Subject: Disinfection robot for hospital rooms

Hello,

We clean hospitals under contract, run our own machines and pay for their repairs. We need a self-driving robot that disinfects empty rooms with UV-C light and peroxide mist, and filters the air. We would take 300 a year. It should be a middle-priced machine.

It travels among patients at 0.8 m/s, so we want it no taller than 1,300 mm on the move and no heavier than 90 kg. It must turn on the spot inside a 700 mm circle, everything included. Floors are level vinyl without sills, often wet, and some corridors end at open stairs: it has to stop short of them. A person leaning on its top with 100 N must not tip it over as it travels. The lamps must be covered on the move, and a dead robot must be easy to push away.

In a room, light has to go out all round, from lamps that start below 0.5 m and reach at least 1.2 m. Mist should leave at 1.4 m or higher. One litre should be used up within a run of three hours on one charge. Air cleaning should reach 70 m³/h. Our chargers and spares are for 24 V, and we stock 25 W T8 tubes, 437 mm long with G13 caps.

If anyone walks in, the lamps must go out. Nothing that comes down or closes may press on a hand with more than 140 N. The push handle and the stop button must each take 250 N without damage.

Our crews change lamps, filters, battery and electronics on site with hand tools. The outside is wiped with disinfectant daily.

We know you build hospital equipment in small series. Large steel moulds won't pay at this number, and your fitters work at benches, not on a line.

Kind regards,
Fleet manager

# The design

**What the brief fixes**

The hard pair is 1,300 mm on the move and mist from 1,400 mm at work. The load cases are a wet stop at 0.8 m/s, 100 N at the top, 250 N on handle and button, and a hand under anything that closes. I budget 71 kg and calculate motion at 80 kg, so that growth doesn't upset it.

**Design decisions**

1. **Tall at work, low on the move.** A fixed column with its mist outlet at 1,400 mm breaks the travel height. So the head and three lamps ride on a mast that sinks 430 mm into the body: 1,600 mm becomes 1,170.

2. **Nine tubes in two tiers.** Six stand in pairs in three bays of the body, and three in the mast's neck. Between the tubes' end collars, lit glass starts 426 mm above the floor and ends at 1,362. Nine tubes on the mast alone would crowd a neck 200 mm across and leave the bed frames dark. The reflectors are bright aluminium, because white paint absorbs UV-C.

3. **Covers that stay inside the circle.** A hinged door over a 182 mm window would swing out to a radius of about 243 + 182 = 425 mm, where a bed may stand at 350. So each bay has a curved aluminium flap that slides 48° inside the shell. The neck lamps are covered by sinking into the body.

4. **Closing forces.**
   - *Flaps.* Each weighs about 0.8 kg and, at a friction of 0.3, needs some 0.05 N m at its pinion. The worm motor gives 1 N m, but a slip hub passes only 0.35: 0.35 / 0.018 × 216 / 234 = 18 N at the flap's edge.
   - *Mast.* A mast bolted to its nut would press down with the motor's full force. Here it only rests on the nut, and four springs between them carry 4 × 0.59 × 28 = 66 N. About 116 N of mast with a full tank leaves 50 N to lift it off, and 92 N after all 18 mm of lift-off. A switch stops the descent early in that travel.

5. **Lift drive.** A Tr14x3 screw needs about 116 N × 6.25 mm × 0.235 = 0.17 N m at a friction of 0.15; the motor could give 0.45, but the control limits its current to 0.25 on the way up, for the sake of a hand above the head. The thread's 4.4° lead angle is below its friction angle, so it holds without a brake. At 500 rpm the mast rises at 25 mm/s. Two 15 mm rails guide it, each with two blocks 105 mm apart. A push of 100 N at 1,500 mm puts 100 × 720 / 105 = 686 N on the upper blocks, shared by two rails.

6. **Drive wheels at the middle.** Two 170 mm wheels on the centre line turn the robot on the spot; four castors carry the rest. Rigid wheels among four castors would lose grip on an uneven floor, so each sits on a swing arm with a spring. The spring gives 80 × 185 / 110 = 135 N at the tyre, and the drive's own weight makes it 170. Accelerating 80 kg at 0.5 m/s² with 2% rolling drag takes 56 N, or 2.4 N m a wheel; the gearmotors are rated at 5. Two ball bearings carry each wheel, so the gearbox doesn't.

7. **Stopping at the stairs.** The arm's pivot lies only 40 mm above the floor and 110 ahead of the wheel, so braking takes just 0.36 of its force off the tyre's load. On wet vinyl (friction 0.3) each tyre brakes with 0.3 × 170 / 1.11 = 46 N. A dry floor (friction 0.7) would let the two brake with 2 × 0.7 × 170 / 1.25 = 190 N and help a leaning person to tip the robot, so the wheel driver limits braking to the same 46 N a tyre, or 46 × 0.085 = 3.9 N m a wheel. With 0.1 s of delay the stop is 80 + 80 × 0.8² / (4 × 46) × 1,000 = 358 mm. A sensor looking straight down at the rim would lead the front castors by at most 145 mm. The two front sensors therefore look out at 14° below level and see the floor 478 mm ahead of the castors. In reverse, speed is limited to 0.3 m/s: at 90 kg the stop is 30 + 90 × 0.3² / (4 × 46) × 1,000 = 74 mm, and the rear sensors lead by about 90.

8. **Standing up to a push.** The 12.7 kg battery lies on the chassis. The castors stand wide, at 164 and 173 mm from the centre lines. Four glides at the rim, 9 mm above the floor, catch a robot pushed forward or back.

9. **Mist made in the head.** A tank in the base would need a pump, and a peroxide hose that flexes with the mast. The HDPE tank sits in the head instead, at the cost of 1 kg of liquid and the tank's own weight on the lift. Wicks feed nine mesh atomisers. The tank stands in a dish that drains outside, with the electronics hung below it.

10. **Air.** Two cleaners draw air through the base, each with a filter, a plasma cell and a 120 mm fan, and blow it out through grilles in the rear shell. Two of the three flaps park behind the grilles when open, and the air then leaves by the lamp windows. A seal round the deck keeps clean air from returning to the inlet.

11. **Power and stop circuits.** Lamps take 9 × 28 = 252 W; with fans, cleaners, atomisers and computer the load is about 350 W. A 24 V, 60 Ah pack holds 1,440 Wh; one of 50 Ah would fall short of three hours once it had lost 13%. The extra 240 Wh cost 240 / 200 = 1.2 kg, at 200 Wh a kilo of cells. The stop button drops a contactor for drives, lamps and mist, while the computer stays on. The lamps' relay is held through four presence sensors in series and by pulses from the computer, so a person, a cut lead or a hung computer puts them out. A pull knob at the rear opens both wheel brakes for pushing.

12. **Cables to the mast.** Two 6 mm cables hang in a loop from the rear post and rise behind the mast's covers; the leads of the nut switch and the presence sensors run with them.

**Making it at 300 a year**

- Shells, skirt, head bowl and cap: ASA, thermoformed and trimmed on a router. The formed shells are about 856 mm high, far too large for a steel mould here. The bowl's rim and the cap's wall lean 1.5° to release.
- Nozzles and lid: injection moulded. Nine nozzles a robot make 2,700 a year from one small mould.
- Chassis and deck: 5 mm steel, laser-cut. Sheet brackets and reflectors are laser-cut and bent.
- Posts and mast core: aluminium profile, sawn.
- Wheel hubs and bearing housings turned; swing arms milled.
- Tank rotationally moulded; its dish spun.
- Bought: gearmotors, bearings, rails, lead screw, castors, battery, sensors, lamps and ballasts.

**Assembly and service**

1. Fit castors, wheel drives, wheel driver, lidar, skirt and band to the chassis.
2. Build the deck on the bench with lift drive, flaps, posts, boards and lamp bays; screw it on by four pillars.
3. Run the mast onto its screw, then add the air cleaners and the top ring.
4. Fit the front shell, belly pan, shoulder cover and console door.
5. Slide in the battery, fit the rear shell, the handle and the six bay tubes, then the head and the neck tubes.

Six screws free the handle and rear shell for the battery, which is held by two more. Four open the console door to the boards, and two open each filter hatch. All tubes come out of the finished robot.

**Check against the brief**

- Travel height: met, 1,170 mm.
- Turning circle: met, 636 mm of 700; the handle reaches furthest.
- Mass: 71 to 81 kg expected against 90, which leaves 9 to 19 kg for the ballast; to be weighed.
- 0.8 m/s: met, 90 rpm on 170 mm wheels.
- Stop before stairs: 358 mm, or 393 at 90 kg, against 478 by calculation. The stop itself and the sensors' echo are to be tested on wet, polished vinyl: at 90 kg, friction below about 0.23 would carry it too far.
- 100 N at the top: missed so far; to be tested with the ballast in. I estimate 100 to 115 N in the weakest direction, depending on final mass. That leaves too little for braking, so ballast must go low on the chassis, its weight worked out with the robot braking. The wheel driver holds braking to 2 × 46 = 92 N; the wheel brakes, which take over when the stop button cuts the driver's power, must stay close to that too. Whether the ballast that 90 kg allows is then enough is still to be shown. At 90 kg the wet stop grows to 80 + 313 = 393 mm.
- Lamps covered on the move: met. Each flap, 205 by 610 mm, overlaps its window of 182 by 565, and the neck's lit glass sinks to 932 mm, below the shoulder at about 965.
- Pushing a dead robot: the brakes can be released; the force to turn the gearboxes is to be tested.
- Stocked tubes: met for size and caps, T8 of 437 mm with G13. The model's tubes also carry guard collars; whether the stocked ones do is to be asked.
- Lamp heights: met, 426 to 1,362 mm against 500 and 1,200. Dose all round is to be measured.
- Mist height: met, about 1,570 mm.
- One litre within three hours: the tank holds it; the rate, estimated at 400 g/h, is to be tested.
- Three hours at 24 V: met, 1,440 / 350 = 4.1 h with a new pack and 0.8 × 1,440 / 350 = 3.3 h with a fifth lost. The case can't grow, because pillars and a flap motor leave only 2 mm round it on its way out. That is 1,440 Wh in 6.2 litres, or 231 a litre, which lithium-ion packs reach. The pack charges at 29 V; the buyer must tell us whether the 24 V chargers in use suit it.
- 70 m³/h of air: to be tested; 80 is expected.
- Lamps out when someone enters: circuit provided, coverage to be tested.
- 140 N on a hand: met for the sinking mast, 92 N, and the flaps, 18; 115 by calculation for the rising mast, to be measured with the motor's run-on.
- 250 N on the handle: the bow sees about 0.32 × 250 × 274 / 235 = 93 MPa, against a yield of about 240 for 6061-T6. Its countersunk holes are still to be worked out; its screws and anchors are to be tested.
- 250 N on the button: a bracket behind the cover takes the blow to the top ring; to be tested.
- Service with hand tools: met for lamps, filters, battery, computer and control board. Ballasts, wheel driver, sensor hub and the head's electronics lie deeper; changing them on site is to be tried.
- Daily wiping, and UV-C on the plastics: to be tested.
- Price: not costed; parts and hours must be priced before release.

**Weak spots**

- 250 N on the handle is a strength load: the robot tips first. The wheel brakes must slip before that, yet still give the 46 N a tyre of the wet stop; their torque is to be worked out. If the robot still tips, the handle must sit lower or the ballast grow. The button's 250 N, of which 219 push backward, needs the same sum.
- With the mast up it stands only about 84 N at 1.5 m, so the mast rises only in an empty room. When a presence sensor trips, the control also sinks it, in 430 / 25 = 17 s; until it is down, a push can still tip the robot. The stop button cuts the lift's power too, so a mast halted by it stays up until the button is released. This hazard stays open: the ballast must be worked out for the raised mast too, and the buyer asked how rooms are kept shut.
- The lift needs clear space above. At the motor's rated torque it would push up with about 0.45 / (0.00625 × 0.235) - 116 = 190 N. A greased thread's friction can fall to 0.1, and with an empty tank the push would then rise to 0.45 / (0.00625 × 0.181) - 106 = 292 N. So the control limits the motor's current to 0.25 N m on the way up: 0.25 / (0.00625 × 0.181) - 106 = 115 N. The push on a hand, with the motor's run-on, is to be measured, and so is whether a full tank still rises.
- The glides' 9 mm of clearance rules out raised sills.

**Open points**

The model that follows has no ballast yet, and no torque is set for its wheel brakes. Nor does it have the limits on lift torque and wheel braking yet, or the mast's sinking when a presence sensor trips.

- Release waits for all of these, and for the tests and prices named above.

design.py (build123d, millimetres) builds the pieces and their assembly, and ends with product, the parts list, where each made piece names the folder of its shop programs. Its other words: bodies: what moves as one, the first standing still; joins: how the copies of a body hold; joints: a tree, each at 0 in the pose drawn; stops: copies that meet at the end of a range; couples: gears, screws, belts and cables; rolls: how it runs on the floor; springs: their two ends; cables: drawn only; order: each copy with the way it comes from, and how far; show: about six seconds of the product at work; along: threaded on before the wire is fixed; yearly: how many are made in a year; spec: the ratings, loads, sizes and flows of such a product; drives: what moves each axis; tools: tool points with their payload. Part 1 of 5:

FILE: design.py
"""Hospital disinfection robot: differential base, three shuttered UV bays, lifting lamp mast with a mist head."""

import functools
import math

from build123d import *


# Bearings are degrees round the body, from the front (-y) toward +x.

# Outer skin
WALL, TRIM = 3, 0.1  # TRIM: room for a trimmed edge at a seam
BASE_R, BODY_R, NECK_R, HEAD_R = 300, 243, 100, 222
SKIRT_Z, BAND_Z = 30, (85, 117)
SKIRT_DRAFT, SKIRT_ROUND, SKIRT_ROUND_Z = 1.1, 18, 43
BAND_R, BAND_LAP, BAND_SEAM = 295, 8, 110
BAND_GAP, BAND_SPLICE, BAND_TAPE, BAND_SEAL = 12, (44, 40), 6, 5  # the open seam and two foam tapes take up the 1.5 that a formed radius strays
BUMPER_Z, BUMPER_OUT, BUMPER_HALF = (52, 72), 8, 55
KNEE_Z, KNEE_ROUND, WAIST_Z, WAIST_ROUND = 203, 20, 272, 70
ROOF_Z, ROOF_ROUND, ROOF_SEAT = 977, 12, 3.5
FRONT, REAR = -1, 1
ROOF_FALL = {FRONT: 5, REAR: 1.5}
SLOT_Z, SLOT_SPANS = (205, 228), {-60: (-80, 150), 0: (-160, 160), 60: (-150, 80)}
BROW_R, BROW_OUT = 178, 11
CONSOLE_HALF, CONSOLE_Z, CONSOLE_FOOT, CONSOLE_ROUND = 134, 416, 108, 9
CONSOLE_ROOT, CONSOLE_DRAFT = 190, 8
CREASE, SLOPE, FACE_R, FACE_LEAN = (-282, 862), 61, 500, 2.5
PANEL_HALF, PANEL_Z, PANEL_FOOT, SEAM = 106, (444, 720, 849), 86, 0.7  # the upper panel ends under the crease, so that it bends one way only
DOOR_LAP, DOOR_SEAT, DOOR_HOOK, SPINE_HALF, SPINE_FOOT = 5, 13, 7, 35, 505
PANEL_SCREWS = [(x * s, z) for x, z in ((99, 637), (85, 483)) for s in (-1, 1)]  # on the flat of the door, 14 in from the round edge of the console
CAMERA_Z, CAMERA_SLOT, CAMERA_EARS, CAMERA_LUG = 580, (16, 70), 56, 3.5
BEZEL, BEZEL_ROUND, BEZEL_BLEND, BEZEL_H = (58, 104), 24, 12, (0.8, 3)
STATUS_Z, STATUS = 798, (38, 24)
COVER_R, COVER_BEND, TONGUE_HALF, TONGUE_Z, TONGUE_ROUND = 237.5, 25, 108, 873, 40
STOP_Z, PANEL_HOLE = 905, 22.3  # IEC 60947-5-1 hole for 22 mm devices
COVER_SCREWS = [(-165, 4), (165, 4)]
COVER_HOLE_R, NECK_LIP_R, NECK_LIP_T = 134, (101.5, 146), 2  # only rubber comes within 34 of the sinking mast
COVER_WALL_R, COVER_WALL_GAP = 150, (35, 12)  # the gap's bearing and width in degrees
STRIP_W, STRIP_T, STRIP_Z, STRIP_L, BASE_STRIP_Z = 20, 2, 326, 192, 128
BAYS, WINDOW_HALF, WINDOW_Z = (60, 180, 300), 91, (330, 895)
CLEANERS = (120, 240)
HATCH_HALF, HATCH_Z, HATCH_ARC, HATCH_SCREW = 86, (333, 395), 20.5, 18.3
GRILLE_D, GRILLE_PITCH, GRILLE_COUNT, GRILLE_Z = 6, 8.5, (17, 10), 458
SWITCH_BEARING, SOCKET_BEARING, RELEASE_BEARING, SWITCH_Z = -117, 117, 129, 236
DEVICES, DEVICE_HOLE, DEVICE_DEPTH = (SWITCH_BEARING, SOCKET_BEARING, RELEASE_BEARING), 36, 7  # all three stand on the frame, behind holes in the rear shell
DEVICE_BRACKET_T, DEVICE_BRACKET_W, DEVICE_BRACKET_R, DEVICE_BRACKET_FEET = 2.5, 38, 228, [(-10, -211), (10, -211)]
HANDLE_Z, HANDLE_Y, HANDLE_R, HANDLE_BAR, HANDLE_LEG = 937, 40, 278, (8, 22), 16
HANDLE_SCREWS, HANDLE_BLOCK = (42, 62), (20, 82)
SLEEVE_D, SLEEVE_X = 10, (226, 248)
ANCHOR_SCREWS, ANCHOR_SEAT, ANCHOR_THREAD = [(203, 30), (198, 74)], 2, 64

# Head
NECK_Z, THROAT_Z, THROAT_ROUND, BOWL_Z, HEAD_SEAM = (915, 1408), 1438, 45, 1496, 1513
DOME_R, DOME_Z, CROWN_Z, RIM_ROUND = 520, 1067, 1581, 10
NOZZLES, NOZZLE_TILT, NOZZLE_R, NOZZLE_H = range(20, 360, 40), 18, 36, 8
NOZZLE_WALL, NOZZLE_SCREW, NOZZLE_PORT = 2.2, 27, 42
VENTS, VENT_TILT, VENT_X, VENT_D = (0, 80, 280), 21.5, 8, 8
THROAT_SEAT_R = 98
HEAD_GAP, HOOP_R, HOOP_Z, TAPE = 1.5, 217.4, (1507, 1523), (1.8, 12)
LID_R, TOP_Z, LID_SCREW_R, FILLER_D = 80, 1600, 52, 54
TRAY_Z, TRAY_R, TRAY_RIM, TRAY_ROUND, TRAY_POST_R = 1493, 198, 1508, 9, 80
TANK_R, TANK_Z, TANK_NECK_R, TANK_MOUTH = 168, (1496, 1523, 1576), 38, 36
SPOUT_R, SPOUT_Z, SPOUT_COLLAR = 25, 1588, (88, 2)
DRAIN_BEARING, DRAIN_R, DRAIN_D, DRIP_TUBE, DRAIN_Z = 212, 155, 12, (20, 23), 1453  # the drip tube's bore reaches out past the tank's foot
SPIDER_ARMS, SPIDER_T, SPIDER_W, SPIDER_FOOT, NOTCH_R = (0, 120, 240), 2, 26, 179, 162
WICK_D, WICK_BORE, WICK_L, WICK_SEAL_Z = 10, 14, 67, -36.5
MIST_BOARD, MIST_BOARD_HOLES, MIST_BOARD_R = (120, 68), [(x, y) for x in (-55, 55) for y in (-29, 29)], 119
MIST_FAN, MIST_FAN_HOLES = 80, 71.5
LEVEL_BEARING, LEVEL, LEVEL_HOLES = 160, (20, 12, 26), [(-15, 0), (15, 0)]
RADARS, RADAR_R, RADAR_Z, RADAR_TILT, RADAR = (225, 315, 45, 135), 131, 1478, 30, (40, 22, 12)
RADAR_HOLES, RADAR_BRACKET_W, RADAR_FEET = [(-12, 0), (12, 0)], 36, [(-11, -166), (11, -166)]

# Chassis and wheels
PLATE, CHASSIS_Z, CHASSIS_R = 5, 72, 288
CHASSIS_TOP = CHASSIS_Z + PLATE
WHEEL_R, TRACK, TYRE_W, RIM_R = 85, 460, 45, 75
ARM_X, ARM_T, ARM_RING_R, PIVOT = 170, 20, 36, (-110, -45)  # the pivot lies 40 above the floor, so braking takes only 0.36 of its force off the tyre's load
ARM_SLANT, ARM_BAR, LUG_H, LUG_HOLE, LUG_END = 17, 26, 12, 12, 14
STRUT_R, SPRING_FITTED, BUFFER = 185, 110, (15, 6)
SPRING_WIRE, SPRING_D, SPRING_FREE, SPRING_COILS = 2, 20, 185, 26  # 1.07 N/mm and 80 N: each tyre bears 170 N, and still 137 N when it has dropped 11
DROOP, BUMP = 5.5, 1.5  # a tyre rises only 3, and then bears a push from the side
SPRING_FOOT_W, SPRING_FOOT_SCREWS = 30, [(-8, 118), (8, 118)]
GEARBOX_PCD, GEARBOX_PILOT, HUB_PCD = 52, 40, 46
WHEEL_BEARING, WHEEL_BEARINGS_X = (25, 37, 7), (191, 215)
HUB_X, EAR_T, EAR_THREAD, BUSH_FLANGE, DOWEL = 230, 12, 14, 1, (4, 12)
# The casters stand as far out as the skirt lets them swivel, and none lifts below 5.4 N m at each wheel.
# Pushed over, the robot comes down on a tyre's stop after 2 degrees, or on two glides after 5. With the mast down it bears 15% of its weight at the head, from any side.
CASTERS, CASTER_R, CASTER_W, CASTER_TRAIL, CASTER_SWEEP = [(x, y) for y in (-173, 173) for x in (-164, 164)], 25, 44, 18, 51
PILLARS, PILLAR_D = [(-100, -105), (100, -105), (-137, 160), (137, 160)], 20
PAN_R, PAN_Z, PAN_POSTS = 274, (19, 46), [(x, y) for y in (-72, 72) for x in (-140, 140)]
GLIDES, GLIDE, GLIDE_STUD = [(x, y) for y in (-249, 249) for x in (-57, 57)], (25, 10), 15
# The front drop sensors see the floor 478 ahead of the casters, so that the robot stops well short of an edge from full speed on a wet floor.
# The rear ones lead by 90, and it stops in 69 on wet from the 0.3 m/s that the wheel driver allows in reverse.
FRONT_DROPS, DROP_TILT, DROP_WINDOW, REAR_DROPS, DROP_SENSOR = (25, 335), 14, 14, [(-85, 248), (85, 248)], (12, 52)
DROP_BRACKET_T, DROP_BRACKET_W, DROP_BRACKET_FEET = 2.5, 28, [(-7, -236), (7, -236)]
SKIRT_LUGS, SHELL_FEET, SHELL_STANDS, RIM_SCREW_R = (48, 132, 228, 312), (62, 298), (140, 220), 279
FOOT_STEP, FOOT_TOP = BAND_Z[1] + BAND_LAP + 2, 141
RANGERS, RANGER_D, CONTACTS = (0, 40, 70, 150, 210, 290, 320), 19, (172, 188)
CONTACT_STUD, CONTACT_NUT, LUG_T = 20, 5.2, 0.8
BATTERY, BATTERY_Y, BATTERY_LUGS, BATTERY_TOE = (250, 172, 145), 138, [(-60, 96), (60, 96)], (60, 10, 5)
TOE_CLIP_T, TOE_CLIP_SCREWS = 2.5, [(-20, 21), (20, 21)]
DRIVER_Y, DRIVER_HOLES = -125, [(x, y) for x in (-69, 69) for y in (-30, 30)]
CONTACTOR_AT, FUSE_AT, AIR_SENSOR_AT, FLANGE_HOLES = (212, 133), (-212, 133), (0, -56), [(0, -27), (0, 27)]
LIDAR_Y, LIDAR_Z, LIDAR_W, LIDAR_SCREWS, LIDAR_FEET = -255, 155, 52, [(-18, 180), (18, 180)], [(-40, -200), (40, -200)]
BACKDROP_HALF, FLOOR_R, FLOOR_ARC = 66, (205, 293), 80
BAFFLE_R, BAFFLES, BAFFLE_HALF = 245, (-48, 48), 31
HUB_Z, HUB, HUB_HOLES = 156, (100, 26, 22), [(-57, 0), (57, 0)]
FLOOR_POSTS, FLOOR_POST_R = (20, 52, 308, 340), 262
CHASSIS_WAYS = [(12, -262), (0, 256)]

# Body frame
DECK_TOP, RING_Z, FRAME_R = 304, 921, 238
DECK_Z, RING_TOP, MID_Z = DECK_TOP - PLATE, RING_Z + PLATE, (DECK_TOP + RING_Z) / 2
POSTS, POST_R, POST, POST_PORT = (0, 90, 180, 270), 130, (40, 20), 13
RAIL_SCREWS, RAIL_Z, RAIL_PITCH, RAIL_W, RAIL_SEAT = (350, 470, 590, 710, 830, 910), (305, 920), 40, 15, (17, 1)
SHELL_BLOCKS, BLOCK_SCREW_R, BLOCK_W, BLOCK_T = (48, 312), 208, 30, 10
STOP_BRACKET_HALF, STOP_BRACKET_Z, STOP_NOTCH, STOP_BRACKET_SCREWS = 55, 880, 36, [(-25, -212), (25, -212)]
DECK_WAYS, DECK_WAY_D, RING_WAY, WAY_D = [(-45, -172), (45, -172)], 34, (84, -165), 20
PANEL_Y, PANEL_SPAN, PANEL_FIXING = -140, (92, 400, 880), (470, 710, 830)
COMPUTER_Z, COMPUTER_HOLES = 795, [(x, y) for x in (-84, 84) for y in (-45, 45)]
BOARD_Z, BOARD, BOARD_T, BOARD_LIFT = 625, (170, 130), 1.6, 10
BOARD_HOLES = [(x, y) for x in (-80, 80) for y in (-60, 60)] + [(-23, -60), (33, 60)]
SOCKETS = {"hub": (-62, -52), "flap motor 3": (-44, -52), "flap motor 2": (-31, -52), "air sensor": (-15, -52), "lower switch": (1, -52), "lift motor": (20, -52),
           "flap motor 1": (39, -52), "power": (60, -52), "computer": (-20, 54), "light": (20, 54), "upper switch": (45, 54), "nut switch": (61, 54), "presence": (-58, 54),
           "flap switches 1": (75, 40), "bay 1": (75, 22), "neck lamps": (75, 5), "mist": (75, -12), "cleaner 1": (75, -28),
           "flap switches 3": (-75, 40), "flap switches 2": (-75, 22), "bay 3": (-75, 5), "bay 2": (-75, -12), "cleaner 2": (-75, -28)}
MIST_SOCKETS = {**{f"atomiser {k + 1}": (11.5 * (k - 4), 23) for k in range(9)}, "supply": (-34, -24), "fan": (22, -24), "level": (38, -24)}
CONVERTER_AT, SPEAKER_AT, MODULE_HOLES = (0, 515), (-55, 440), [(-32, 0), (32, 0)]

# Lift
STROKE, LEAD, SCREW_D = 430, 3, 14  # Tr14x3 to DIN 103: its core of 10.5 holds the 10 mm journal
LIFT_BEARING, LIFT_BEARINGS_Z, LIFT_HOUSING_PCD = (10, 26, 8), (282, 302), 50
LIFT_MOTOR_Z, LIFT_MOTOR_PCD, COUPLING_Z = 228, 35, 240
LIFT_BRACKET_T, LIFT_BRACKET_FEET = 2.5, [(x, y) for x in (-56, 56) for y in (-14, 14)]
STOP_BUFFER, LOWER_BUFFER = (12, 8), (15, 28)
CARRIAGE_T, CARRIAGE_TOP, CARRIAGE_CORNERS = 5, RING_Z - STOP_BUFFER[1], [(109, 56), (97, 85)]
LEG_T, LEG_HALF, LEG_SCREW_Y, LEG_FLOAT, BLOCK_H = 13, (35, 53), 45, 1.5, 16  # M3x16 ends 1 above the floor of a block's thread
CARRIAGE_FOOT = DECK_TOP + LOWER_BUFFER[1] + STROKE
BLOCKS_Z, BLOCK_HOLES = (780, 885), (25, 20)
NUT_PCD, NUT_BARREL, NUT_FLANGE, NUT_SWITCH, LIFT_OFF = 44, (26, 26), (66, 6), (0, 27), 18  # barrel and springs stay 10 from the switch's head, which needs 8
NUT_SPRING_WIRE, NUT_SPRING_D, NUT_SPRING_FREE, NUT_SPRING_COILS = 0.9, 10, 54, 15  # 0.59 N/mm: the four bear 66 N
UPPER_BUFFERS, UPPER_SWITCH, LOWER_BUFFERS, LOWER_SWITCH = [(86, 75), (-86, -75)], (90, -78), [(99, 26), (-99, -26)], (99, -26)
CORE_WAY, LOOP_CLIP_Z = (16, 983), RAIL_SCREWS[2]
CORE_FLAT, CORE_PORT_R, LOBES, CHANNELS, MAST_WAY = 48, 40, (60, 180, 300), (0, 120, 240), (-27, 70)

# Lamps and flaps
TUBE_D, TUBE_L, PIN_PITCH = 26, 437, 12.7  # T8 tube with G13 caps, IEC 60081
CAP_D, CAP_L, COLLAR, HOLDER_REACH, HOLDER_T, HOLDER_SCREW = 28, 15, (33, 17), 29, 12, 12
BAY_TUBES, NECK_TUBE_Z = (-33, 33), 1176
SHEET = 1.5
BAY_BACK, BAY_WING, BAY_HALF_H = (58, 178), (88, 212), 286
HOOD_HALF, HOOD_ROOT, HOOD_SLOPE, HOOD_REACH = 54, 243, 40, 62
HOOD_SCREWS, HOOD_FEET = [(-35, 274), (35, 274)], [(-38, -160), (38, -160)]
BALLAST, BALLAST_HOLES, BALLAST_X = (32, 150, 22), [(-11, -81), (11, 81)], 38
CHANNEL_HALF, CHANNEL_EDGE, CHANNEL_ROUND, NECK_SCREWS, NECK_SCREW_ARC = 21, 24, 22, (1100, 1285), 30
FLAP_R, FLAP_T, FLAP_HALF, FLAP_TRAVEL, FLAP_END_PLAY, FLAP_TAB = 233, 2, 26, 48, 1.4, (5, 7)
GUIDE_R, GUIDE_T, GUIDE_HALF, GROOVE_DEPTH, GROOVE_PLAY, GROOVE_LEAD_IN = (220, 239), 10, 54, 7, 0.8, 1.2
GUIDE_SCREWS, GUIDE_SCREW_R = (-48, 0, 48), 226
MODULE, PINION_TEETH, SECTOR_TEETH, GEAR_Z, GEAR_T = 2, 18, 216, 315, 8
SECTOR_HALF, SECTOR_SCREWS = 29, (-20, 0, 20)
SLIP_SEAT, SLIP_FACE, SLIP_THREAD, SLIP_NUT_H = 14, 22, 12, 8
FLAP_EDGE, FLAP_EDGE_REACH, FLAP_EDGE_Z = (10, 5), 4, (326, 900)
PINION_R = MODULE * (SECTOR_TEETH - PINION_TEETH) / 2
WORM_HOLES = [(x, y) for x in (-9, 24) for y in (-9, 9)]
DUCT_HALF, DUCT_R, DUCT_TOP, DUCT_FEET = 63.5, (136, 202), 520, [(-73, -170), (73, -170)]
AIR_FAN, AIR_FAN_HOLES, AIR_FAN_Z, FILTER, FILTER_Z, FILTER_SCREW = 120, 105, 453, (100, 48, 62), 363, 55
AIR_INLET, AIR_INLET_R, DECK_SEAL = (92, 56), 169, 2.8

PITCH = {3: 0.5, 4: 0.7, 5: 0.8, 6: 1, 8: 1.25}
CLEAR = {3: 3.4, 4: 4.5, 5: 5.5, 6: 6.6, 8: 9}
WASHER = {4: (4.3, 9, 0.8), 5: (5.3, 10, 1), 6: (6.4, 12, 1.6)}  # ISO 7089
BEARING_PRESS, SOFT_PRESS = 0.012, 0.6  # interference on the diameter: of a bearing in aluminium, of rubber in its hole
DOWEL_SLIP = DOWEL[0] + 0.02
DIAMOND_D, DIAMOND_LAND, DIAMOND_WAIST, DIAMOND_LEAD_IN = 3.98, 1, 3, 0.5  # the head of a diamond locating pin
DIAMOND_PRESS, DIAMOND_COLLAR, DIAMOND_SEAT = 0.02, (5, 1), (5.5, 1.2)  # its shank is r6 in H7, and its collar lies in a counterbore under the chassis
CLINCH = {3: (4.2, 6.3), 4: (5.4, 7.9)}  # a self-clinching nut's hole and body
STANDOFF = {3: (5.5, 7), 4: (7, 7), 8: (13, 16)}  # across its flats, and the depth of its thread
UP, DOWN = (0, 0, 1), (0, 0, -1)
BELOW, ABOVE = (Align.CENTER, Align.CENTER, Align.MAX), (Align.CENTER, Align.CENTER, Align.MIN)


def sin(a):
    return math.sin(math.radians(a))


def cos(a):
    return math.cos(math.radians(a))


def tan(a):
    return math.tan(math.radians(a))


def polar(r, bearing):
    return r * sin(bearing), -r * cos(bearing)


def around(bearing):
    return Rot(0, 0, bearing)


def turned(points, *bearings):
    """Plan points of the front, repeated at each bearing."""
    return [(x * cos(b) - y * sin(b), x * sin(b) + y * cos(b)) for b in bearings for x, y in points]


def circle_of(pcd, first=45, count=4):
    return [polar(pcd / 2, first + k * 360 / count) for k in range(count)]


def corners(w, h):
    return [(x * w / 2, y * h / 2) for x in (-1, 1) for y in (-1, 1)]


def on_top(points, z):
    return [Pos(x, y, z) for x, y in points]


def underneath(points, z):
    return [Pos(x, y, z) * Rot(180, 0, 0) for x, y in points]


def outward(r, z=0, x=0, bearing=0):
    """A place on an upright face: its z points away from the mast, its y up."""
    return around(bearing) * Pos(x, -r, z) * Rot(90, 0, 0)


def inward(r, z=0, x=0, bearing=0):
    return outward(r, z, x, bearing) * Rot(0, 180, 0)


def outline(points, plane=Plane.XY):
    """A polygon whose corners (x, y, radius) are rounded."""
    with BuildSketch(plane) as sketch:
        Polygon(*[p[:2] for p in points], align=None)
        for x, y, radius in (p for p in points if len(p) > 2):
            fillet(sketch.vertices().sort_by_distance((x, y, 0))[0], radius)
    return sketch.sketch


def mirrored(points):
    """The right half of a symmetric run of points, with its left half put before it."""
    return [(-p[0], *p[1:]) for p in reversed(points)] + list(points)


def strip(points, t, plane, radius=None):
    """The section of a bent sheet: one face runs through the points, and the metal lies to their left."""
    line = [Vector(p[0], p[1]) for p in points]
    left = [(b - a).normalized().rotate(Axis.Z, 90) for a, b in zip(line, line[1:])]
    near, far = [points[0][:2]], [tuple(line[0] + left[0] * t)[:2]]
    for point, p, a, b in zip(points[1:], line[1:], left, left[1:]):
        inner = point[2] if len(point) > 2 else radius or t
        turns_left = a.cross(b).Z > 0
        near.append((p.X, p.Y, inner + t * turns_left))
        far.append((*tuple(p + (a + b) * (t / (1 + a.dot(b))))[:2], inner + t * (not turns_left)))
    return outline([*near, points[-1][:2], tuple(line[-1] + left[-1] * t)[:2], *reversed(far)], plane)


def arc_band(r0, r1, half, bearing=0):
    """Part of a ring in plan, half degrees to each side of the bearing."""
    with BuildSketch() as sketch:
        with BuildLine():
            arcs = [ThreePointArc(*[polar(r, bearing + a) for a in (-half, 0, half)]) for r in (r0, r1)]
            Line(arcs[0] @ 0, arcs[1] @ 0)
            Line(arcs[0] @ 1, arcs[1] @ 1)
        make_face()
    return sketch.sketch


def spun(points, arc=360):
    """Revolves a profile (radius, z) about z."""
    revolve(outline(points, Plane.XZ), Axis.Z, arc)


def drill(places, d, depth):
    with Locations(*places):
        Cylinder(d / 2, depth, align=BELOW, mode=Mode.SUBTRACT)


def tap(places, d, depth):
    """A blind thread, with the tap drill's hole three pitches deeper."""
    drill(places, d - PITCH[d], depth + 3 * PITCH[d])
    drill(places, d, depth)


def countersink(places, d, depth):
    """The seat of an ISO 10642 screw."""
    drill([p * Pos(0, 0, 2) for p in places], CLEAR[d], depth + 2)
    with Locations(*[p * Pos(0, 0, 2) for p in places]):
        Cone(CLEAR[d] / 2, 1.12 * d + 2, 1.12 * d + 2 - CLEAR[d] / 2, align=BELOW, mode=Mode.SUBTRACT)


def tapped_in(places, d, depth, pitch=None):
    """The female threads of a bought unit, for its entry in the list of pieces."""
    return [{"male": False, "d": d, "pitch": pitch or PITCH[d], "from": tuple(p.position), "to": tuple((p * Pos(0, 0, -depth)).position)} for p in places]


def stud(d, pitch, z0, z1, male=True):
    return {"male": male, "d": d, "pitch": pitch, "from": [0, 0, z0], "to": [0, 0, z1]}


# ---------------------------------------------------------------- Skin and covers

FLARE = math.degrees(math.atan2(BASE_R - BODY_R, WAIST_Z - KNEE_Z))
FACE = Plane((0, *CREASE), x_dir=(1, 0, 0), z_dir=(0, -cos(FACE_LEAN), -sin(FACE_LEAN)))
GRILLE = [((i - (GRILLE_COUNT[0] - 1) / 2) * GRILLE_PITCH, GRILLE_Z + (k - (GRILLE_COUNT[1] - 1) / 2) * GRILLE_PITCH)
          for k in range(GRILLE_COUNT[1]) for i in range(GRILLE_COUNT[0]) if not (i % (GRILLE_COUNT[0] - 1) == 0 and k % (GRILLE_COUNT[1] - 1) == 0)]


def roof(side, w=0):
    return Plane((0, 0, ROOF_Z), x_dir=(1, 0, 0), z_dir=(0, side * sin(ROOF_FALL[side]), cos(ROOF_FALL[side]))).offset(-w)


def slope(w=0):
    return Plane((0, *CREASE), x_dir=(1, 0, 0), z_dir=(0, -sin(SLOPE), cos(SLOPE))).offset(-w)


def on_slope(z):
    return slope().location * Pos(0, (z - CREASE[1]) / sin(SLOPE))


def on_flare(bearing, z):
    return around(bearing) * Pos(0, -BASE_R + (z - KNEE_Z) * tan(FLARE), z) * Rot(90 - FLARE, 0, 0)


def on_face(x, z, depth=0):
    """A place on the console's curved face, for pieces built upright about that face's axis."""
    return outward(FACE_R - depth, z - CREASE[1], bearing=math.degrees(math.asin(x / FACE_R)))


FACE_AXIS = FACE.location * Pos(0, 0, -FACE_R) * Rot(-90, 0, 0)
HANDLE_HOLES = [Pos(s * (HANDLE_R - 1.5), y, HANDLE_Z) * Rot(0, s * 90, 0) for s in (-1, 1) for y in HANDLE_SCREWS]
STAND_HOLE = outward(BASE_R, (FOOT_STEP + FOOT_TOP) / 2)


def shield(half, z0, z1, foot, top=0):
    """An upright outline with a round foot."""
    return [(-half, z1, top) if top else (-half, z1), (-half, z0, foot), (half, z0, foot), (half, z1, top) if top else (half, z1)]


def console_skin(w):
    """The console's bulge, w inside its outer surface."""
    with BuildPart() as console:
        less = w / cos(CONSOLE_DRAFT)
        extrude(outline(shield(CONSOLE_HALF - less, CONSOLE_Z + less, ROOF_Z + 40, CONSOLE_FOOT - less), Plane.XZ.offset(CONSOLE_ROOT)), 110, dir=(0, -1, 0))
        draft(console.faces().filter_by(lambda f: abs(f.normal_at().Y) < 0.1), Plane.XZ.offset(CONSOLE_ROOT), CONSOLE_DRAFT)
        with Locations(FACE_AXIS):
            Cylinder(FACE_R - w, 1400, mode=Mode.INTERSECT)
        split(bisect_by=slope(w), keep=Keep.BOTTOM)
        split(bisect_by=roof(FRONT, w + ROOF_SEAT - WALL), keep=Keep.BOTTOM)
        fillet(console.edges().filter_by(Axis.X).sort_by_distance((0, -230, ROOF_Z - 20))[0], COVER_BEND - w)
        fillet(console.edges().sort_by_distance((0, *CREASE))[0], 2 * CONSOLE_ROUND - w)
        fillet(console.edges().sort_by_distance((CONSOLE_HALF, CREASE[0], CAMERA_Z))[0], CONSOLE_ROUND - w)
    return console.part


def brow_skin(w):
    """The swelling over the lidar; its lower edge lies in the slot."""
    with BuildPart() as brow:
        with Locations(Pos((on_flare(0, SLOT_Z[1]) * Pos(0, 0, BROW_OUT - BROW_R)).position) * around(90)):
            Sphere(BROW_R - w)
        split(bisect_by=Plane((0, -BASE_R, sum(SLOT_Z) / 2 + w - 1), z_dir=(0, -sin(5), cos(5))))
        split(bisect_by=Plane.XZ.offset(CONSOLE_ROOT))
    return brow.part


@functools.cache
def body_skin(side, w, floor=BAND_Z[1]):
    """Base cover, flare and body as one solid, w inside the outer surface, under the roof of that side."""
    drop = w * tan(FLARE / 2)
    with BuildPart() as skin:
        revolve(outline([(0, floor), (BASE_R - w, floor), (BASE_R - w, KNEE_Z - drop, KNEE_ROUND - w), (BODY_R - w, WAIST_Z - drop, WAIST_ROUND + w),
                         (BODY_R - w, ROOF_Z + 40), (0, ROOF_Z + 40)], Plane.XZ.rotated((0, 0, -90 * side))), Axis.Z)
        split(bisect_by=roof(side, w), keep=Keep.BOTTOM)
        fillet(skin.faces().sort_by(Axis.Z)[-1].edges(), ROOF_ROUND - w)
        if side == FRONT:
            split(bisect_by=slope(w + 2), keep=Keep.BOTTOM)
            add(console_skin(w))
            add(brow_skin(w))
            if not w:
                fillet(skin.edges().sort_by_distance((0, -BODY_R, CONSOLE_Z))[0], 2)
    return skin.part


def half_shell(side):
    """Half of the body's wall with its lamp windows."""
    with BuildPart() as shell:
        add(body_skin(side, 0))
        add(body_skin(side, WALL, CHASSIS_Z), mode=Mode.SUBTRACT)
        split(bisect_by=Plane((0, side * TRIM, 0), z_dir=(0, side, 0)))
        split(bisect_by=roof(side, ROOF_SEAT), keep=Keep.BOTTOM)
        with BuildSketch(*[outward(BODY_R - 40, MID_Z, bearing=b) for b in BAYS if cos(b) * side < 0]):
            RectangleRounded(2 * WINDOW_HALF, WINDOW_Z[1] - WINDOW_Z[0], 7)
        extrude(amount=50, mode=Mode.SUBTRACT)
    return shell.part


PANEL_OPENING = shield(PANEL_HALF + SEAM, PANEL_Z[0] - SEAM, PANEL_Z[2] + SEAM, PANEL_FOOT + SEAM, 8)
TONGUE_OPENING = shield(TONGUE_HALF + SEAM, TONGUE_Z - 2.5, ROOF_Z + 10, TONGUE_ROUND - 4)


def make_front_shell():
    with BuildPart() as shell:
        add(half_shell(FRONT))
        for bearing, (x0, x1) in SLOT_SPANS.items():
            with BuildSketch(outward(FLOOR_R[0], sum(SLOT_Z) / 2, (x0 + x1) / 2, bearing)):
                RectangleRounded(x1 - x0, SLOT_Z[1] - SLOT_Z[0], 7)
            extrude(amount=110, mode=Mode.SUBTRACT)
        for opening in (PANEL_OPENING, TONGUE_OPENING):
            extrude(outline(opening, Plane.XZ.offset(CONSOLE_ROOT)), 110, dir=(0, -1, 0), mode=Mode.SUBTRACT)
    return shell.part


def make_rear_shell():
    with BuildPart() as shell:
        add(half_shell(REAR))
        with BuildSketch(*[outward(BODY_R - 40, sum(HATCH_Z) / 2, bearing=b) for b in CLEANERS]):
            RectangleRounded(2 * HATCH_HALF, HATCH_Z[1] - HATCH_Z[0], 7)
        extrude(amount=50, mode=Mode.SUBTRACT)
        drill([outward(BODY_R + 1, z, x, b) for b in CLEANERS for x, z in GRILLE], GRILLE_D, 20)
        drill([on_flare(b, SWITCH_Z) * Pos(0, 0, 1) for b in DEVICES], DEVICE_HOLE, 8)
        drill(HANDLE_HOLES, SLEEVE_D + 0.5, 55)
        countersink([around(b) * STAND_HOLE for b in SHELL_STANDS], 4, WALL + 1)
    return shell.part


STRIP_R = math.sqrt((BODY_R - WALL)**2 - (STRIP_W / 2)**2)


def make_seam_strip():
    """Laps the shells' seam from inside; the strips are cemented to the rear and the front shell in turn, so that neither edge can step in"""
    with BuildPart() as lap:
        with BuildSketch():
            RectangleRounded(STRIP_W, STRIP_L, 3)
        extrude(amount=STRIP_T)
    return lap.part


def make_base_strip():
    """Laps the same seam up the base cover and the flare"""
    w = BODY_R - STRIP_R + 0.05
    drop = w * tan(FLARE / 2)
    section = [(BASE_R - w, BASE_STRIP_Z), (BASE_R - w, KNEE_Z - drop, KNEE_ROUND - w - STRIP_T), (BODY_R - w, WAIST_Z - drop, WAIST_ROUND + w), (BODY_R - w, DECK_Z - 0.5)]
    with BuildPart() as lap:
        extrude(strip(section, STRIP_T, Plane.XZ), STRIP_W / 2, both=True)
    return lap.part


COVER_Z = ROOF_Z - ROOF_SEAT
COVER_SECTION = [tuple((on_slope(TONGUE_Z) * Pos(0, 0, -WALL)).position)[1:],
                 (*tuple(roof(FRONT, ROOF_SEAT).intersect(slope(WALL)).intersect(Plane.YZ))[1:], COVER_BEND - WALL),
                 (0, COVER_Z, 12), (COVER_R + 5, COVER_Z - (COVER_R + 5) * tan(ROOF_FALL[REAR]))]
COVER_HOLES = on_top(COVER_SCREWS, COVER_Z + WALL - 0.1)


def make_shoulder_cover():
    """Lies on the shells' rim; its tongue runs down the console's slope and carries the stop button."""
    with BuildPart() as cover:
        extrude(strip(COVER_SECTION, WALL, Plane.YZ), COVER_R + 5, both=True)
        with BuildSketch(Plane.XY.offset(CONSOLE_Z)):
            Circle(COVER_R)
            add(outline(mirrored([(TONGUE_HALF, -BASE_R), (TONGUE_HALF, -215), (TONGUE_HALF + 12, -215, 4), (TONGUE_HALF + 24, -195)])))
            Circle(COVER_HOLE_R, mode=Mode.SUBTRACT)
        extrude(amount=ROOF_Z, mode=Mode.INTERSECT)
        fillet(cover.edges().filter_by(lambda e: e.length < WALL + 0.1 and e.center().Z < TONGUE_Z + 1), TONGUE_ROUND)
        drill([on_slope(STOP_Z)], PANEL_HOLE, WALL)
        countersink(COVER_HOLES, 3, WALL + 1)
    return cover.part


def make_neck_lip():
    """Half of the soft ring under the cover's hole: it gives way to a finger, and to a neck tube that is being changed"""
    with BuildPart() as lip:
        with BuildSketch():
            add(arc_band(*NECK_LIP_R, 90))
            split(bisect_by=Plane.XZ.offset(0.5))
        extrude(amount=NECK_LIP_T, dir=UP)
    return lip.part


COVER_WALL_TURN = COVER_WALL_GAP[0] + 180


def make_cover_wall():
    """Cemented under the cover round its hole, and stands on the top ring; a switch's lead passes its gap"""
    with BuildPart() as wall:
        add(curved_plate(COVER_WALL_R - WALL, COVER_WALL_R, 180 - COVER_WALL_GAP[1] / 2, RING_TOP, ROOF_Z))
        for side in (FRONT, REAR):
            split(bisect_by=Plane(around(-COVER_WALL_TURN) * roof(side, ROOF_SEAT + 0.15).location), keep=Keep.BOTTOM)
    return wall.part


def face_plate(depth, half, z0, z1, foot, top, t=WALL):
    """A plate bent to the console's face, built upright about that face's axis; foot and top are the radii of its corners."""
    with BuildPart() as plate:
        extrude(arc_band(FACE_R - depth - t, FACE_R - depth, math.degrees(math.asin((half - 0.05) / (FACE_R - depth)))), CREASE[1], dir=DOWN)
        extrude(outline(shield(half, *[(z - CREASE[1]) / cos(FACE_LEAN) for z in (z0, z1)], foot, top), Plane.XZ), FACE_R + 1, dir=(0, -1, 0), mode=Mode.INTERSECT)
    return plate.part


DOOR_HALF, DOOR_HOLES = PANEL_HALF - 0.3, [on_face(x, z) for x, z in PANEL_SCREWS]


def make_central_panel():
    with BuildPart() as panel:
        add(face_plate(0, DOOR_HALF, PANEL_Z[0] + SEAM, PANEL_Z[1] - SEAM / 2, PANEL_FOOT - 0.3, 1))
        with BuildSketch(on_face(0, CAMERA_Z)):
            RectangleRounded(*CAMERA_SLOT, 4)
        extrude(amount=-2 * WALL, mode=Mode.SUBTRACT)
        countersink(DOOR_HOLES, 3, WALL + 1)
    return panel.part


def make_upper_panel():
    with BuildPart() as panel:
        add(face_plate(0, DOOR_HALF, PANEL_Z[1] + SEAM / 2, PANEL_Z[2] - SEAM / 2, 1, 8))
        with BuildSketch(on_face(0, STATUS_Z)):
            SlotOverall(*STATUS)
        extrude(amount=-2 * WALL, mode=Mode.SUBTRACT)
    return panel.part


def make_camera_bezel():
    """The swelling round the camera's slot, which slopes down to the panel all round."""
    with BuildPart() as bezel:
        for inset, height in ((0, -WALL), (0, BEZEL_H[0]), (BEZEL_BLEND, BEZEL_H[1])):
            with BuildSketch(on_face(0, CAMERA_Z, -height)):
                RectangleRounded(BEZEL[0] - 2 * inset, BEZEL[1] - 2 * inset, BEZEL_ROUND - inset)
        loft(ruled=True)
        fillet(bezel.faces().sort_by(Axis.Y)[0].edges(), 2 * BEZEL_BLEND)
        Cylinder(FACE_R, CREASE[1], align=BELOW, mode=Mode.SUBTRACT)
        with BuildSketch(on_face(0, CAMERA_Z, WALL)):
            RectangleRounded(*CAMERA_SLOT, 4)
        extrude(amount=3 * WALL, mode=Mode.SUBTRACT)
    return bezel.part


CAMERA_HOLES = [(0, -CAMERA_EARS), (0, CAMERA_EARS)]


def make_camera_plate():
    """The spine of the console's door: both panels are bonded to it, it carries the depth camera, and its top hooks behind the shell"""
    with BuildPart() as plate:
        add(face_plate(WALL, SPINE_HALF, SPINE_FOOT, PANEL_Z[2] + DOOR_HOOK, 8, 8))
        with BuildSketch(on_face(0, CAMERA_Z)):
            RectangleRounded(CAMERA_SLOT[0] + 2, CAMERA_SLOT[1] + 8, 4)
            with Locations((0, STATUS_Z - CAMERA_Z)):
                SlotOverall(STATUS[0] + 2, STATUS[1] + 2)
        extrude(amount=-3 * WALL, mode=Mode.SUBTRACT)
        drill([on_face(x, CAMERA_Z + z) for x, z in CAMERA_HOLES], 3, 3 * WALL)
    return plate.part


def make_door_frame():
    """Bonded behind the console's opening, and takes the door's four screws. With the flaps shut, fuses, control board and computer come out through it"""
    with BuildPart() as blank:
        add(face_plate(WALL, PANEL_HALF + DOOR_LAP, PANEL_Z[0] - DOOR_LAP, PANEL_Z[2] - DOOR_HOOK, PANEL_FOOT + DOOR_LAP, 3))
        add(face_plate(WALL - 1, PANEL_HALF - DOOR_SEAT, PANEL_Z[0] + DOOR_SEAT, CREASE[1], PANEL_FOOT - DOOR_SEAT, 0, WALL + 2), mode=Mode.SUBTRACT)
    with BuildPart() as frame:
        thicken(blank.faces().sort_by(SortBy.AREA)[-1], -WALL)  # its edges are square to the sheet
        drill(DOOR_HOLES, 3, 3 * WALL)
    return frame.part


def curved_plate(r0, r1, half, z0, z1):
    with BuildPart() as plate:
        extrude(Pos(0, 0, z0) * arc_band(r0, r1, half), z1 - z0, dir=UP)
    return plate.part


HATCH_HOLES = [outward(BODY_R, sum(HATCH_Z) / 2, bearing=a) for a in (-HATCH_SCREW, HATCH_SCREW)]


def make_filter_hatch():
    with BuildPart() as hatch:
        add(curved_plate(BODY_R - WALL, BODY_R, HATCH_ARC, HATCH_Z[0] + SEAM, HATCH_Z[1] - 2))
        fillet(hatch.edges().filter_by(lambda e: e.length < WALL + 0.1), 7)
        countersink(HATCH_HOLES, 3, WALL + 1)
    return hatch.part


def make_hatch_frame():
    """Bonded inside the shell round the hatch"""
    with BuildPart() as frame:
        add(curved_plate(BODY_R - 2 * WALL, BODY_R - WALL, HATCH_ARC + 3, HATCH_Z[0] - 7, HATCH_Z[1] + 7))
        add(curved_plate(BODY_R - 10, BODY_R, HATCH_SCREW - 2, HATCH_Z[0] + 3, HATCH_Z[1] - 5), mode=Mode.SUBTRACT)
        fillet(frame.edges().filter_by(lambda e: e.length < WALL + 0.1), 3)
        drill(HATCH_HOLES, 3, 3 * WALL)
    return frame.part


def skirt_r(z):
    return BASE_R - (BAND_Z[0] - z) * tan(SKIRT_DRAFT)


def skirt_skin(w, top=BAND_Z[0]):
    floor = SKIRT_ROUND_Z - SKIRT_ROUND + w
    with BuildPart() as skin:
        spun([(0, floor), (skirt_r(floor) - w, floor, SKIRT_ROUND - w), (skirt_r(top) - w, top), (0, top)])
    return skin.part


BUMPER_LEADS = [outward(BASE_R, sum(BUMPER_Z) / 2, bearing=b) for b in (0, 180)]


def make_skirt():
    with BuildPart() as skirt:
        add(skirt_skin(0))
        add(skirt_skin(WALL, BAND_Z[1]), mode=Mode.SUBTRACT)
        split(bisect_by=Plane.XY.offset(SKIRT_Z))
        drill(BUMPER_LEADS, 7, 2 * WALL)
    return skirt.part


BAND_MID, BAND_TURN = sum(BAND_Z) / 2, BAND_SEAM - 180


def make_band():
    """The black band: a hoop that joins skirt and shells, and holds the rangers and the charging contacts; the front drop sensors look through it.
    Its seam is cut wide, so that it springs out on its tape to the size that the skirt has."""
    with BuildPart() as band:
        add(curved_plate(BAND_R - WALL, BAND_R, 180 - math.degrees(BAND_GAP / 2 / BAND_R), BAND_Z[0] - BAND_LAP + 1, BAND_Z[1] + BAND_LAP))
        for bearings, d in ((RANGERS, RANGER_D), (CONTACTS, CLEAR[6]), (FRONT_DROPS, DROP_WINDOW)):
            drill([outward(BASE_R, BAND_MID, bearing=b - BAND_TURN) for b in bearings], d, 10)
    return band.part


def make_band_splice():
    """Cemented behind the band's seam once the band sits in the skirt"""
    r, (length, height) = BAND_R - WALL, BAND_SPLICE
    return curved_plate(r - WALL, r, math.degrees(length / 2 / r), BAND_MID - height / 2, BAND_MID + height / 2)


def pan_skin(w, top=PAN_Z[1]):
    with BuildPart() as skin:
        spun([(0, PAN_Z[0] + w), (PAN_R - w - (PAN_Z[1] - PAN_Z[0] - w) * tan(3), PAN_Z[0] + w, 7 - w), (PAN_R - w + (top - PAN_Z[1]) * tan(3), top), (0, top)])
    return skin.part


def pan_openings():
    with BuildSketch() as openings:
        with Locations(*CASTERS):
            Circle(CASTER_SWEEP)
        with Locations((-TRACK / 2, 0), (TRACK / 2, 0)):
            RectangleRounded(TYRE_W + 9, 150, 8)
        with Locations(*REAR_DROPS):
            Circle(7.5)
        with Locations((0, 0)):
            with GridLocations(24, 150, 5, 2):
                SlotOverall(100, 14, rotation=90)
    return openings.sketch


def make_belly_pan():
    with BuildPart() as pan:
        add(pan_skin(0))
        add(pan_skin(WALL, BAND_Z[0]), mode=Mode.SUBTRACT)
        extrude(pan_openings(), PAN_Z[1], dir=UP, mode=Mode.SUBTRACT)
        drill(underneath(PAN_POSTS, PAN_Z[0]), CLEAR[4], WALL)
        drill(underneath(GLIDES, PAN_Z[0]), CLEAR[8], WALL)
    return pan.part


def bonded_block(r0, r1, z0, z1):
    """A block whose outer face follows a cover."""
    with BuildPart() as block:
        with BuildSketch(Plane.XY.offset(z0)):
            Circle(r1)
            with Locations((0, -r0)):
                Rectangle(BLOCK_W, 80, align=(Align.CENTER, Align.MAX), mode=Mode.INTERSECT)
        extrude(amount=z1 - z0)
    return block.part


def make_skirt_lug():
    with BuildPart() as lug:
        add(bonded_block(RIM_SCREW_R - 10, skirt_r(CHASSIS_Z - BLOCK_T) - WALL, CHASSIS_Z - BLOCK_T, CHASSIS_Z))
        drill(on_top([(0, -RIM_SCREW_R)], CHASSIS_Z), CLEAR[5], BLOCK_T)
    return lug.part


def make_shell_foot():
    """Stands the front shell on the chassis and hooks it behind the band"""
    with BuildPart() as foot:
        add(bonded_block(RIM_SCREW_R - 12, BAND_R - WALL - 2, CHASSIS_TOP, FOOT_STEP))
        add(bonded_block(RIM_SCREW_R - 12, BASE_R - WALL - 0.05, FOOT_STEP, FOOT_TOP))
    return foot.part


def make_shell_stand():
    """Stays on the chassis when the rear shell is drawn off"""
    with BuildPart() as stand:
        add(make_shell_foot())
        drill(underneath([(0, -RIM_SCREW_R)], CHASSIS_TOP), 3.8, 18)
        drill([STAND_HOLE], 5, WALL + 11)
    return stand.part


def make_shell_block():
    """Hangs the front shell on the top ring"""
    with BuildPart() as block:
        add(bonded_block(BLOCK_SCREW_R - 10, BODY_R - WALL - 0.05, RING_TOP, RING_TOP + BLOCK_T))
        drill(on_top([(0, -BLOCK_SCREW_R)], RING_TOP + BLOCK_T), CLEAR[5], BLOCK_T)
    return block.part


def make_handle_bow():
    with BuildPart() as bow:
        r = HANDLE_R - HANDLE_BAR[0] / 2
        with BuildLine(Plane((0, HANDLE_Y, HANDLE_Z))):
            Line((r, -HANDLE_LEG), (r, 0))
            CenterArc((0, 0), r, 0, 180)
            Line((-r, 0), (-r, -HANDLE_LEG))
        with BuildSketch(outward(HANDLE_LEG - HANDLE_Y, HANDLE_Z, r)):
            RectangleRounded(*HANDLE_BAR, 2)
        sweep()
        countersink(HANDLE_HOLES, 6, 12)
    return bow.part


HANDLE_BORES = [Pos(HANDLE_R, y, 0) * Rot(0, 90, 0) for y in HANDLE_SCREWS]
SLEEVE_SEATS = [Pos(SLEEVE_X[0], y, 0) * Rot(0, 90, 0) for y in HANDLE_SCREWS]


def sleeve_room():
    """The handle's screws clamp through sleeves, so that the shell's plastic bears no preload"""
    with Locations(*SLEEVE_SEATS):
        Cylinder(SLEEVE_D / 2 + 0.1, SLEEVE_X[1] - SLEEVE_X[0], align=ABOVE, mode=Mode.SUBTRACT)


def make_handle_block():
    """Stands the bow off the shell."""
    with BuildPart() as block:
        with BuildSketch():
            with Locations((BODY_R, sum(HANDLE_BLOCK) / 2)):
                Rectangle(100, HANDLE_BLOCK[1] - HANDLE_BLOCK[0])
            with Locations((0, HANDLE_Y - 50)):
                SlotCenterToCenter(100, 2 * (HANDLE_R - HANDLE_BAR[0]), rotation=90, mode=Mode.INTERSECT)
            Circle(BODY_R + 0.05, mode=Mode.SUBTRACT)
        extrude(amount=HANDLE_BAR[1] / 2, both=True)
        fillet(block.edges().filter_by(Axis.Z).sort_by(Axis.X)[-2:], 4)
        drill(HANDLE_BORES, CLEAR[6], 60)
        sleeve_room()
    return block.part


def make_handle_anchor():
    """Takes the handle's screws inside the shell, on the top ring"""
    with BuildPart() as anchor:
        with BuildSketch():
            with Locations((BODY_R, sum(HANDLE_BLOCK) / 2)):
                RectangleRounded(106, HANDLE_BLOCK[1] - HANDLE_BLOCK[0], 4)
            Circle(BODY_R - WALL - 0.05, mode=Mode.INTERSECT)
        extrude(amount=HANDLE_BAR[1] / 2, both=True)
        tap(HANDLE_BORES, 6, ANCHOR_THREAD)
        sleeve_room()
        drill(on_top(ANCHOR_SCREWS, HANDLE_BAR[1] / 2), CLEAR[5], HANDLE_BAR[1])
        drill(on_top(ANCHOR_SCREWS, HANDLE_BAR[1] / 2) + underneath(ANCHOR_SCREWS, -HANDLE_BAR[1] / 2), 12, ANCHOR_SEAT)  # one piece serves both sides
    return anchor.part

NECK_HOLES = [outward(NECK_R, z, bearing=a) for a in (-NECK_SCREW_ARC, NECK_SCREW_ARC) for z in NECK_SCREWS]


def make_neck_cover():
    """Its two ears round the top corners of the lamp channels."""
    edge, top = 60 - CHANNEL_EDGE, NECK_Z[1] - 4
    with BuildPart() as cover:
        add(curved_plate(NECK_R - WALL, NECK_R, edge + 14, NECK_Z[0], NECK_Z[1] - TRIM))
        for s in (-1, 1):
            channel = [(0, NECK_Z[0]), (0, top, CHANNEL_ROUND), (s * 40, top), (s * 40, NECK_Z[0])]
            extrude(outline(channel, Plane(outward(NECK_R - 20, bearing=s * edge))), 30, dir=(*polar(1, s * edge), 0), mode=Mode.SUBTRACT)
        countersink(NECK_HOLES, 3, WALL + 1)
    return cover.part


def bowl_skin(w, z0=NECK_Z[1], z1=HEAD_SEAM):
    """The trumpet under the head; throat and rim lean by 1.5 degrees"""
    throat, rim = (lambda z: NECK_R - w + (z - NECK_Z[1]) * tan(1.5)), (lambda z: HEAD_R - w - (HEAD_SEAM - z) * tan(1.5))
    lift = w * tan(45 - math.degrees(math.atan2(BOWL_Z - THROAT_Z, HEAD_R - NECK_R)) / 2)
    with BuildPart() as skin:
        spun([(0, z0), (throat(z0), z0), (throat(THROAT_Z + lift), THROAT_Z + lift, THROAT_ROUND - 5 + w),
              (rim(BOWL_Z + lift), BOWL_Z + lift, 15 - w), (rim(z1), z1), (0, z1)])
    return skin.part


DRAIN = polar(DRAIN_R, DRAIN_BEARING)


def make_head_bowl():
    with BuildPart() as bowl:
        add(bowl_skin(0))
        add(bowl_skin(WALL, NECK_Z[1] - 5, HEAD_SEAM + 5), mode=Mode.SUBTRACT)
        drill(underneath([(0, 0)], NECK_Z[1]), 2 * THROAT_SEAT_R, PLATE)  # a routed seat for the head plate, whatever the formed wall's thickness
        drill(on_top([DRAIN], BOWL_Z), DRIP_TUBE[1] + 1, BOWL_Z - THROAT_Z)
    return bowl.part


def make_seam_hoop():
    """Laps the seam of the head from inside. Its bare top leads the cap in; foam tape takes up the formed walls' scatter and keeps the fan's air in"""
    return curved_plate(HOOP_R - WALL, HOOP_R, 179.9, *HOOP_Z)


def cap_skin(w, z0=HEAD_SEAM):
    with BuildPart() as skin:
        with BuildSketch(Plane.XZ) as section:
            add(outline([(0, z0), (HEAD_R - w - (z0 - HEAD_SEAM) * tan(1.5), z0), (HEAD_R - w - (CROWN_Z - w - HEAD_SEAM) * tan(1.5), CROWN_Z - w), (0, CROWN_Z - w)]))
            with Locations(Pos(0, DOME_Z) * Rot(0, 0, -90)):
                Circle(DOME_R - w, mode=Mode.INTERSECT)
            fillet(section.vertices().sort_by(Axis.X)[-2], RIM_ROUND - w)
        revolve(axis=Axis.Z)
    return skin.part


PADS = [around(b) * Pos(0, 0, DOME_Z) * Rot(NOZZLE_TILT, 0, 0) * Pos(0, 0, DOME_R) for b in NOZZLES]
PORTS = [polar((DOME_R - WALL / 2) * sin(NOZZLE_TILT), b) for b in NOZZLES]
PAD_SCREWS = [(-NOZZLE_SCREW, 0), (NOZZLE_SCREW, 0)]
LID_SCREWS = [polar(LID_SCREW_R, b) for b in SPIDER_ARMS]
VENT_HOLES = [around(b) * Pos(0, 0, DOME_Z) * Rot(VENT_TILT, math.degrees(x / DOME_R), 0) * Pos(0, 0, DOME_R) for b in VENTS for x in (-VENT_X, VENT_X)]


def sag(r, radius=DOME_R):
    return radius - math.sqrt(radius**2 - r**2)


def make_head_cap():
    with BuildPart() as cap:
        add(cap_skin(0, HEAD_SEAM + HEAD_GAP))
        add(cap_skin(WALL, HEAD_SEAM - 5), mode=Mode.SUBTRACT)
        drill(on_top([(0, 0)], CROWN_Z), FILLER_D, WALL)
        drill(on_top(PORTS, CROWN_Z), NOZZLE_PORT, 40)
        drill(on_top(LID_SCREWS, CROWN_Z), CLEAR[4], WALL)
        drill([pad * hole for pad in PADS for hole in on_top(PAD_SCREWS, 0)], CLEAR[3], 2 * WALL)
        drill(VENT_HOLES, VENT_D, 2 * WALL)
    return cap.part


NOZZLE_FOOT = -sag(NOZZLE_R - NOZZLE_WALL)
NOZZLE_ROOF = NOZZLE_H - NOZZLE_WALL
DISC_Z = NOZZLE_ROOF - 3
NOZZLE_AIR = circle_of(33, 30, 6)


def nozzle_blank():
    with BuildPart() as blank:
        spun([(0, NOZZLE_FOOT), (NOZZLE_R, NOZZLE_FOOT), (NOZZLE_R - 0.6, NOZZLE_H, 3), (0, NOZZLE_H)])
    return blank.part


def make_nozzle():
    """Holds one mesh disc; air from the head's fan leaves by the six holes round the mist."""
    with BuildPart() as nozzle:
        add(nozzle_blank())
        with BuildPart(mode=Mode.SUBTRACT):
            spun([(0, NOZZLE_FOOT), (NOZZLE_R - NOZZLE_WALL, NOZZLE_FOOT), (NOZZLE_R - NOZZLE_WALL - 0.45, NOZZLE_ROOF, 1), (11.7, NOZZLE_ROOF), (11.5, 1.5),
                  (10.05, 1.5), (10, NOZZLE_ROOF), (5, NOZZLE_ROOF), (4.8, NOZZLE_H), (0, NOZZLE_H)])
        with Locations(*on_top(PAD_SCREWS, NOZZLE_ROOF)):
            Cone(2.8, 3, NOZZLE_ROOF + sag(NOZZLE_SCREW - 2.8), align=BELOW)
        fillet(nozzle.edges().filter_by(GeomType.CIRCLE).filter_by_position(Axis.Z, NOZZLE_ROOF, NOZZLE_ROOF).filter_by(lambda e: e.radius < 4 or 11 < e.radius < 12), 0.6)
        drill(underneath(PAD_SCREWS, NOZZLE_FOOT), 2.3, NOZZLE_H - NOZZLE_FOOT - 1.6)
        drill(on_top(NOZZLE_AIR, NOZZLE_H), 4, NOZZLE_WALL)
    return nozzle.part


LID_H, MAGNET_Z = TOP_Z - CROWN_Z, 2.25


def lid_blank():
    with BuildPart() as blank:
        spun([(0, 0), (LID_R, 0), (LID_R - 0.5, LID_H, 5), (0, LID_H)])
    return blank.part


def make_lid():
    """Covers the filler; three magnets in its bosses find the cap's screws."""
    under = LID_H - 2.5
    with BuildPart() as lid:
        add(lid_blank())
        with BuildPart(mode=Mode.SUBTRACT):
            spun([(0, 0), (LID_R - 2.5, 0), (LID_R - 2.95, under, 2.5), (0, under)])
        with Locations(*on_top(LID_SCREWS, 0)):
            Cone(5.1, 5.3, under, align=ABOVE)
            Cone(3.9, 3.7, under, align=ABOVE, mode=Mode.SUBTRACT)
            Cone(4.15, 4.05, MAGNET_Z + 3, align=ABOVE, mode=Mode.SUBTRACT)
        fillet(lid.edges().filter_by(GeomType.CIRCLE).filter_by_position(Axis.Z, under, under).filter_by(lambda e: e.radius < 10), 0.6)
        drill([inward(LID_R - 5, 0, bearing=180)], 5, 10)  # vent
    return lid.part


# ---------------------------------------------------------------- Chassis and wheel drives

ARM_MID = ARM_X + ARM_T / 2
EAR_GAP = ARM_T + 2 * BUSH_FLANGE + 0.2
EAR_X = (EAR_GAP + EAR_T) / 2
PIVOT_Z = WHEEL_R + PIVOT[1]
PIVOT_DROP = CHASSIS_Z - PIVOT_Z
PIVOT_SCREWS = [(s * ARM_MID + x, PIVOT[0]) for s in (-1, 1) for x in (-EAR_X, EAR_X)]
DOWEL_Y = 8
BRACKET_DOWELS = [(-EAR_X, -DOWEL_Y), (EAR_X, DOWEL_Y)]  # the round dowel, then the diamond pin
DOWEL_LINE = math.degrees(math.atan2(DOWEL_Y, EAR_X))
PIVOT_DOWELS = [(s * ARM_MID + x, PIVOT[0] - y) for s in (1, -1) for x, y in BRACKET_DOWELS]
DROP_BRACKET_SCREWS = turned(DROP_BRACKET_FEET, *FRONT_DROPS)
SPRING_FOOT_HOLES = [(s * ARM_MID + x, y) for s in (1, -1) for x, y in SPRING_FOOT_SCREWS]
BATTERY_SCREWS = [(x, BATTERY_Y + y) for x, y in BATTERY_LUGS]
DRIVER_SCREWS = [(x, DRIVER_Y + y) for x, y in DRIVER_HOLES]
RELAY_SCREWS = [(x + u, y + v) for x, y in (CONTACTOR_AT, FUSE_AT) for u, v in FLANGE_HOLES]
FLOOR_SCREWS = [polar(FLOOR_POST_R, b) for b in FLOOR_POSTS]
LUG_SCREWS = [polar(RIM_SCREW_R, b) for b in SKIRT_LUGS]
STAND_SCREWS = [polar(RIM_SCREW_R, b) for b in SHELL_STANDS]
AIR_SENSOR_SCREWS = [(AIR_SENSOR_AT[0] + u, AIR_SENSOR_AT[1] + v) for u, v in MODULE_HOLES]


def make_chassis():
    arm, tyre, motor, length = ARM_X - 7, (TRACK + TYRE_W) / 2 + 6.5, 52, WHEEL_R + 7
    with BuildPart() as plate:
        with BuildSketch():
            Circle(CHASSIS_R)
            add(outline([(36, -motor, 10), (arm, -motor, 5), (arm, -length, 6), (tyre, -length, 6), (tyre, length, 6), (arm, length, 6), (arm, motor, 5), (36, motor, 10)]), mode=Mode.SUBTRACT)
            mirror(about=Plane.YZ, mode=Mode.INTERSECT)
        extrude(amount=PLATE)
        for points, d in ((CASTERS, 12.5), (PILLARS, CLEAR[8]), (PIVOT_SCREWS, CLEAR[6]), (STAND_SCREWS, CLEAR[5]), (CHASSIS_WAYS, WAY_D), (REAR_DROPS, DROP_SENSOR[0]), (GLIDES, 8),
                          (BATTERY_SCREWS + TOE_CLIP_SCREWS + LUG_SCREWS + LIDAR_FEET + SPRING_FOOT_HOLES, 5), (DRIVER_SCREWS + RELAY_SCREWS + FLOOR_SCREWS + PAN_POSTS + DROP_BRACKET_SCREWS, 4),
                          (AIR_SENSOR_SCREWS, 3), (PIVOT_DOWELS, DOWEL_SLIP)):
            drill(on_top(points, PLATE), d, PLATE)
    return plate.part
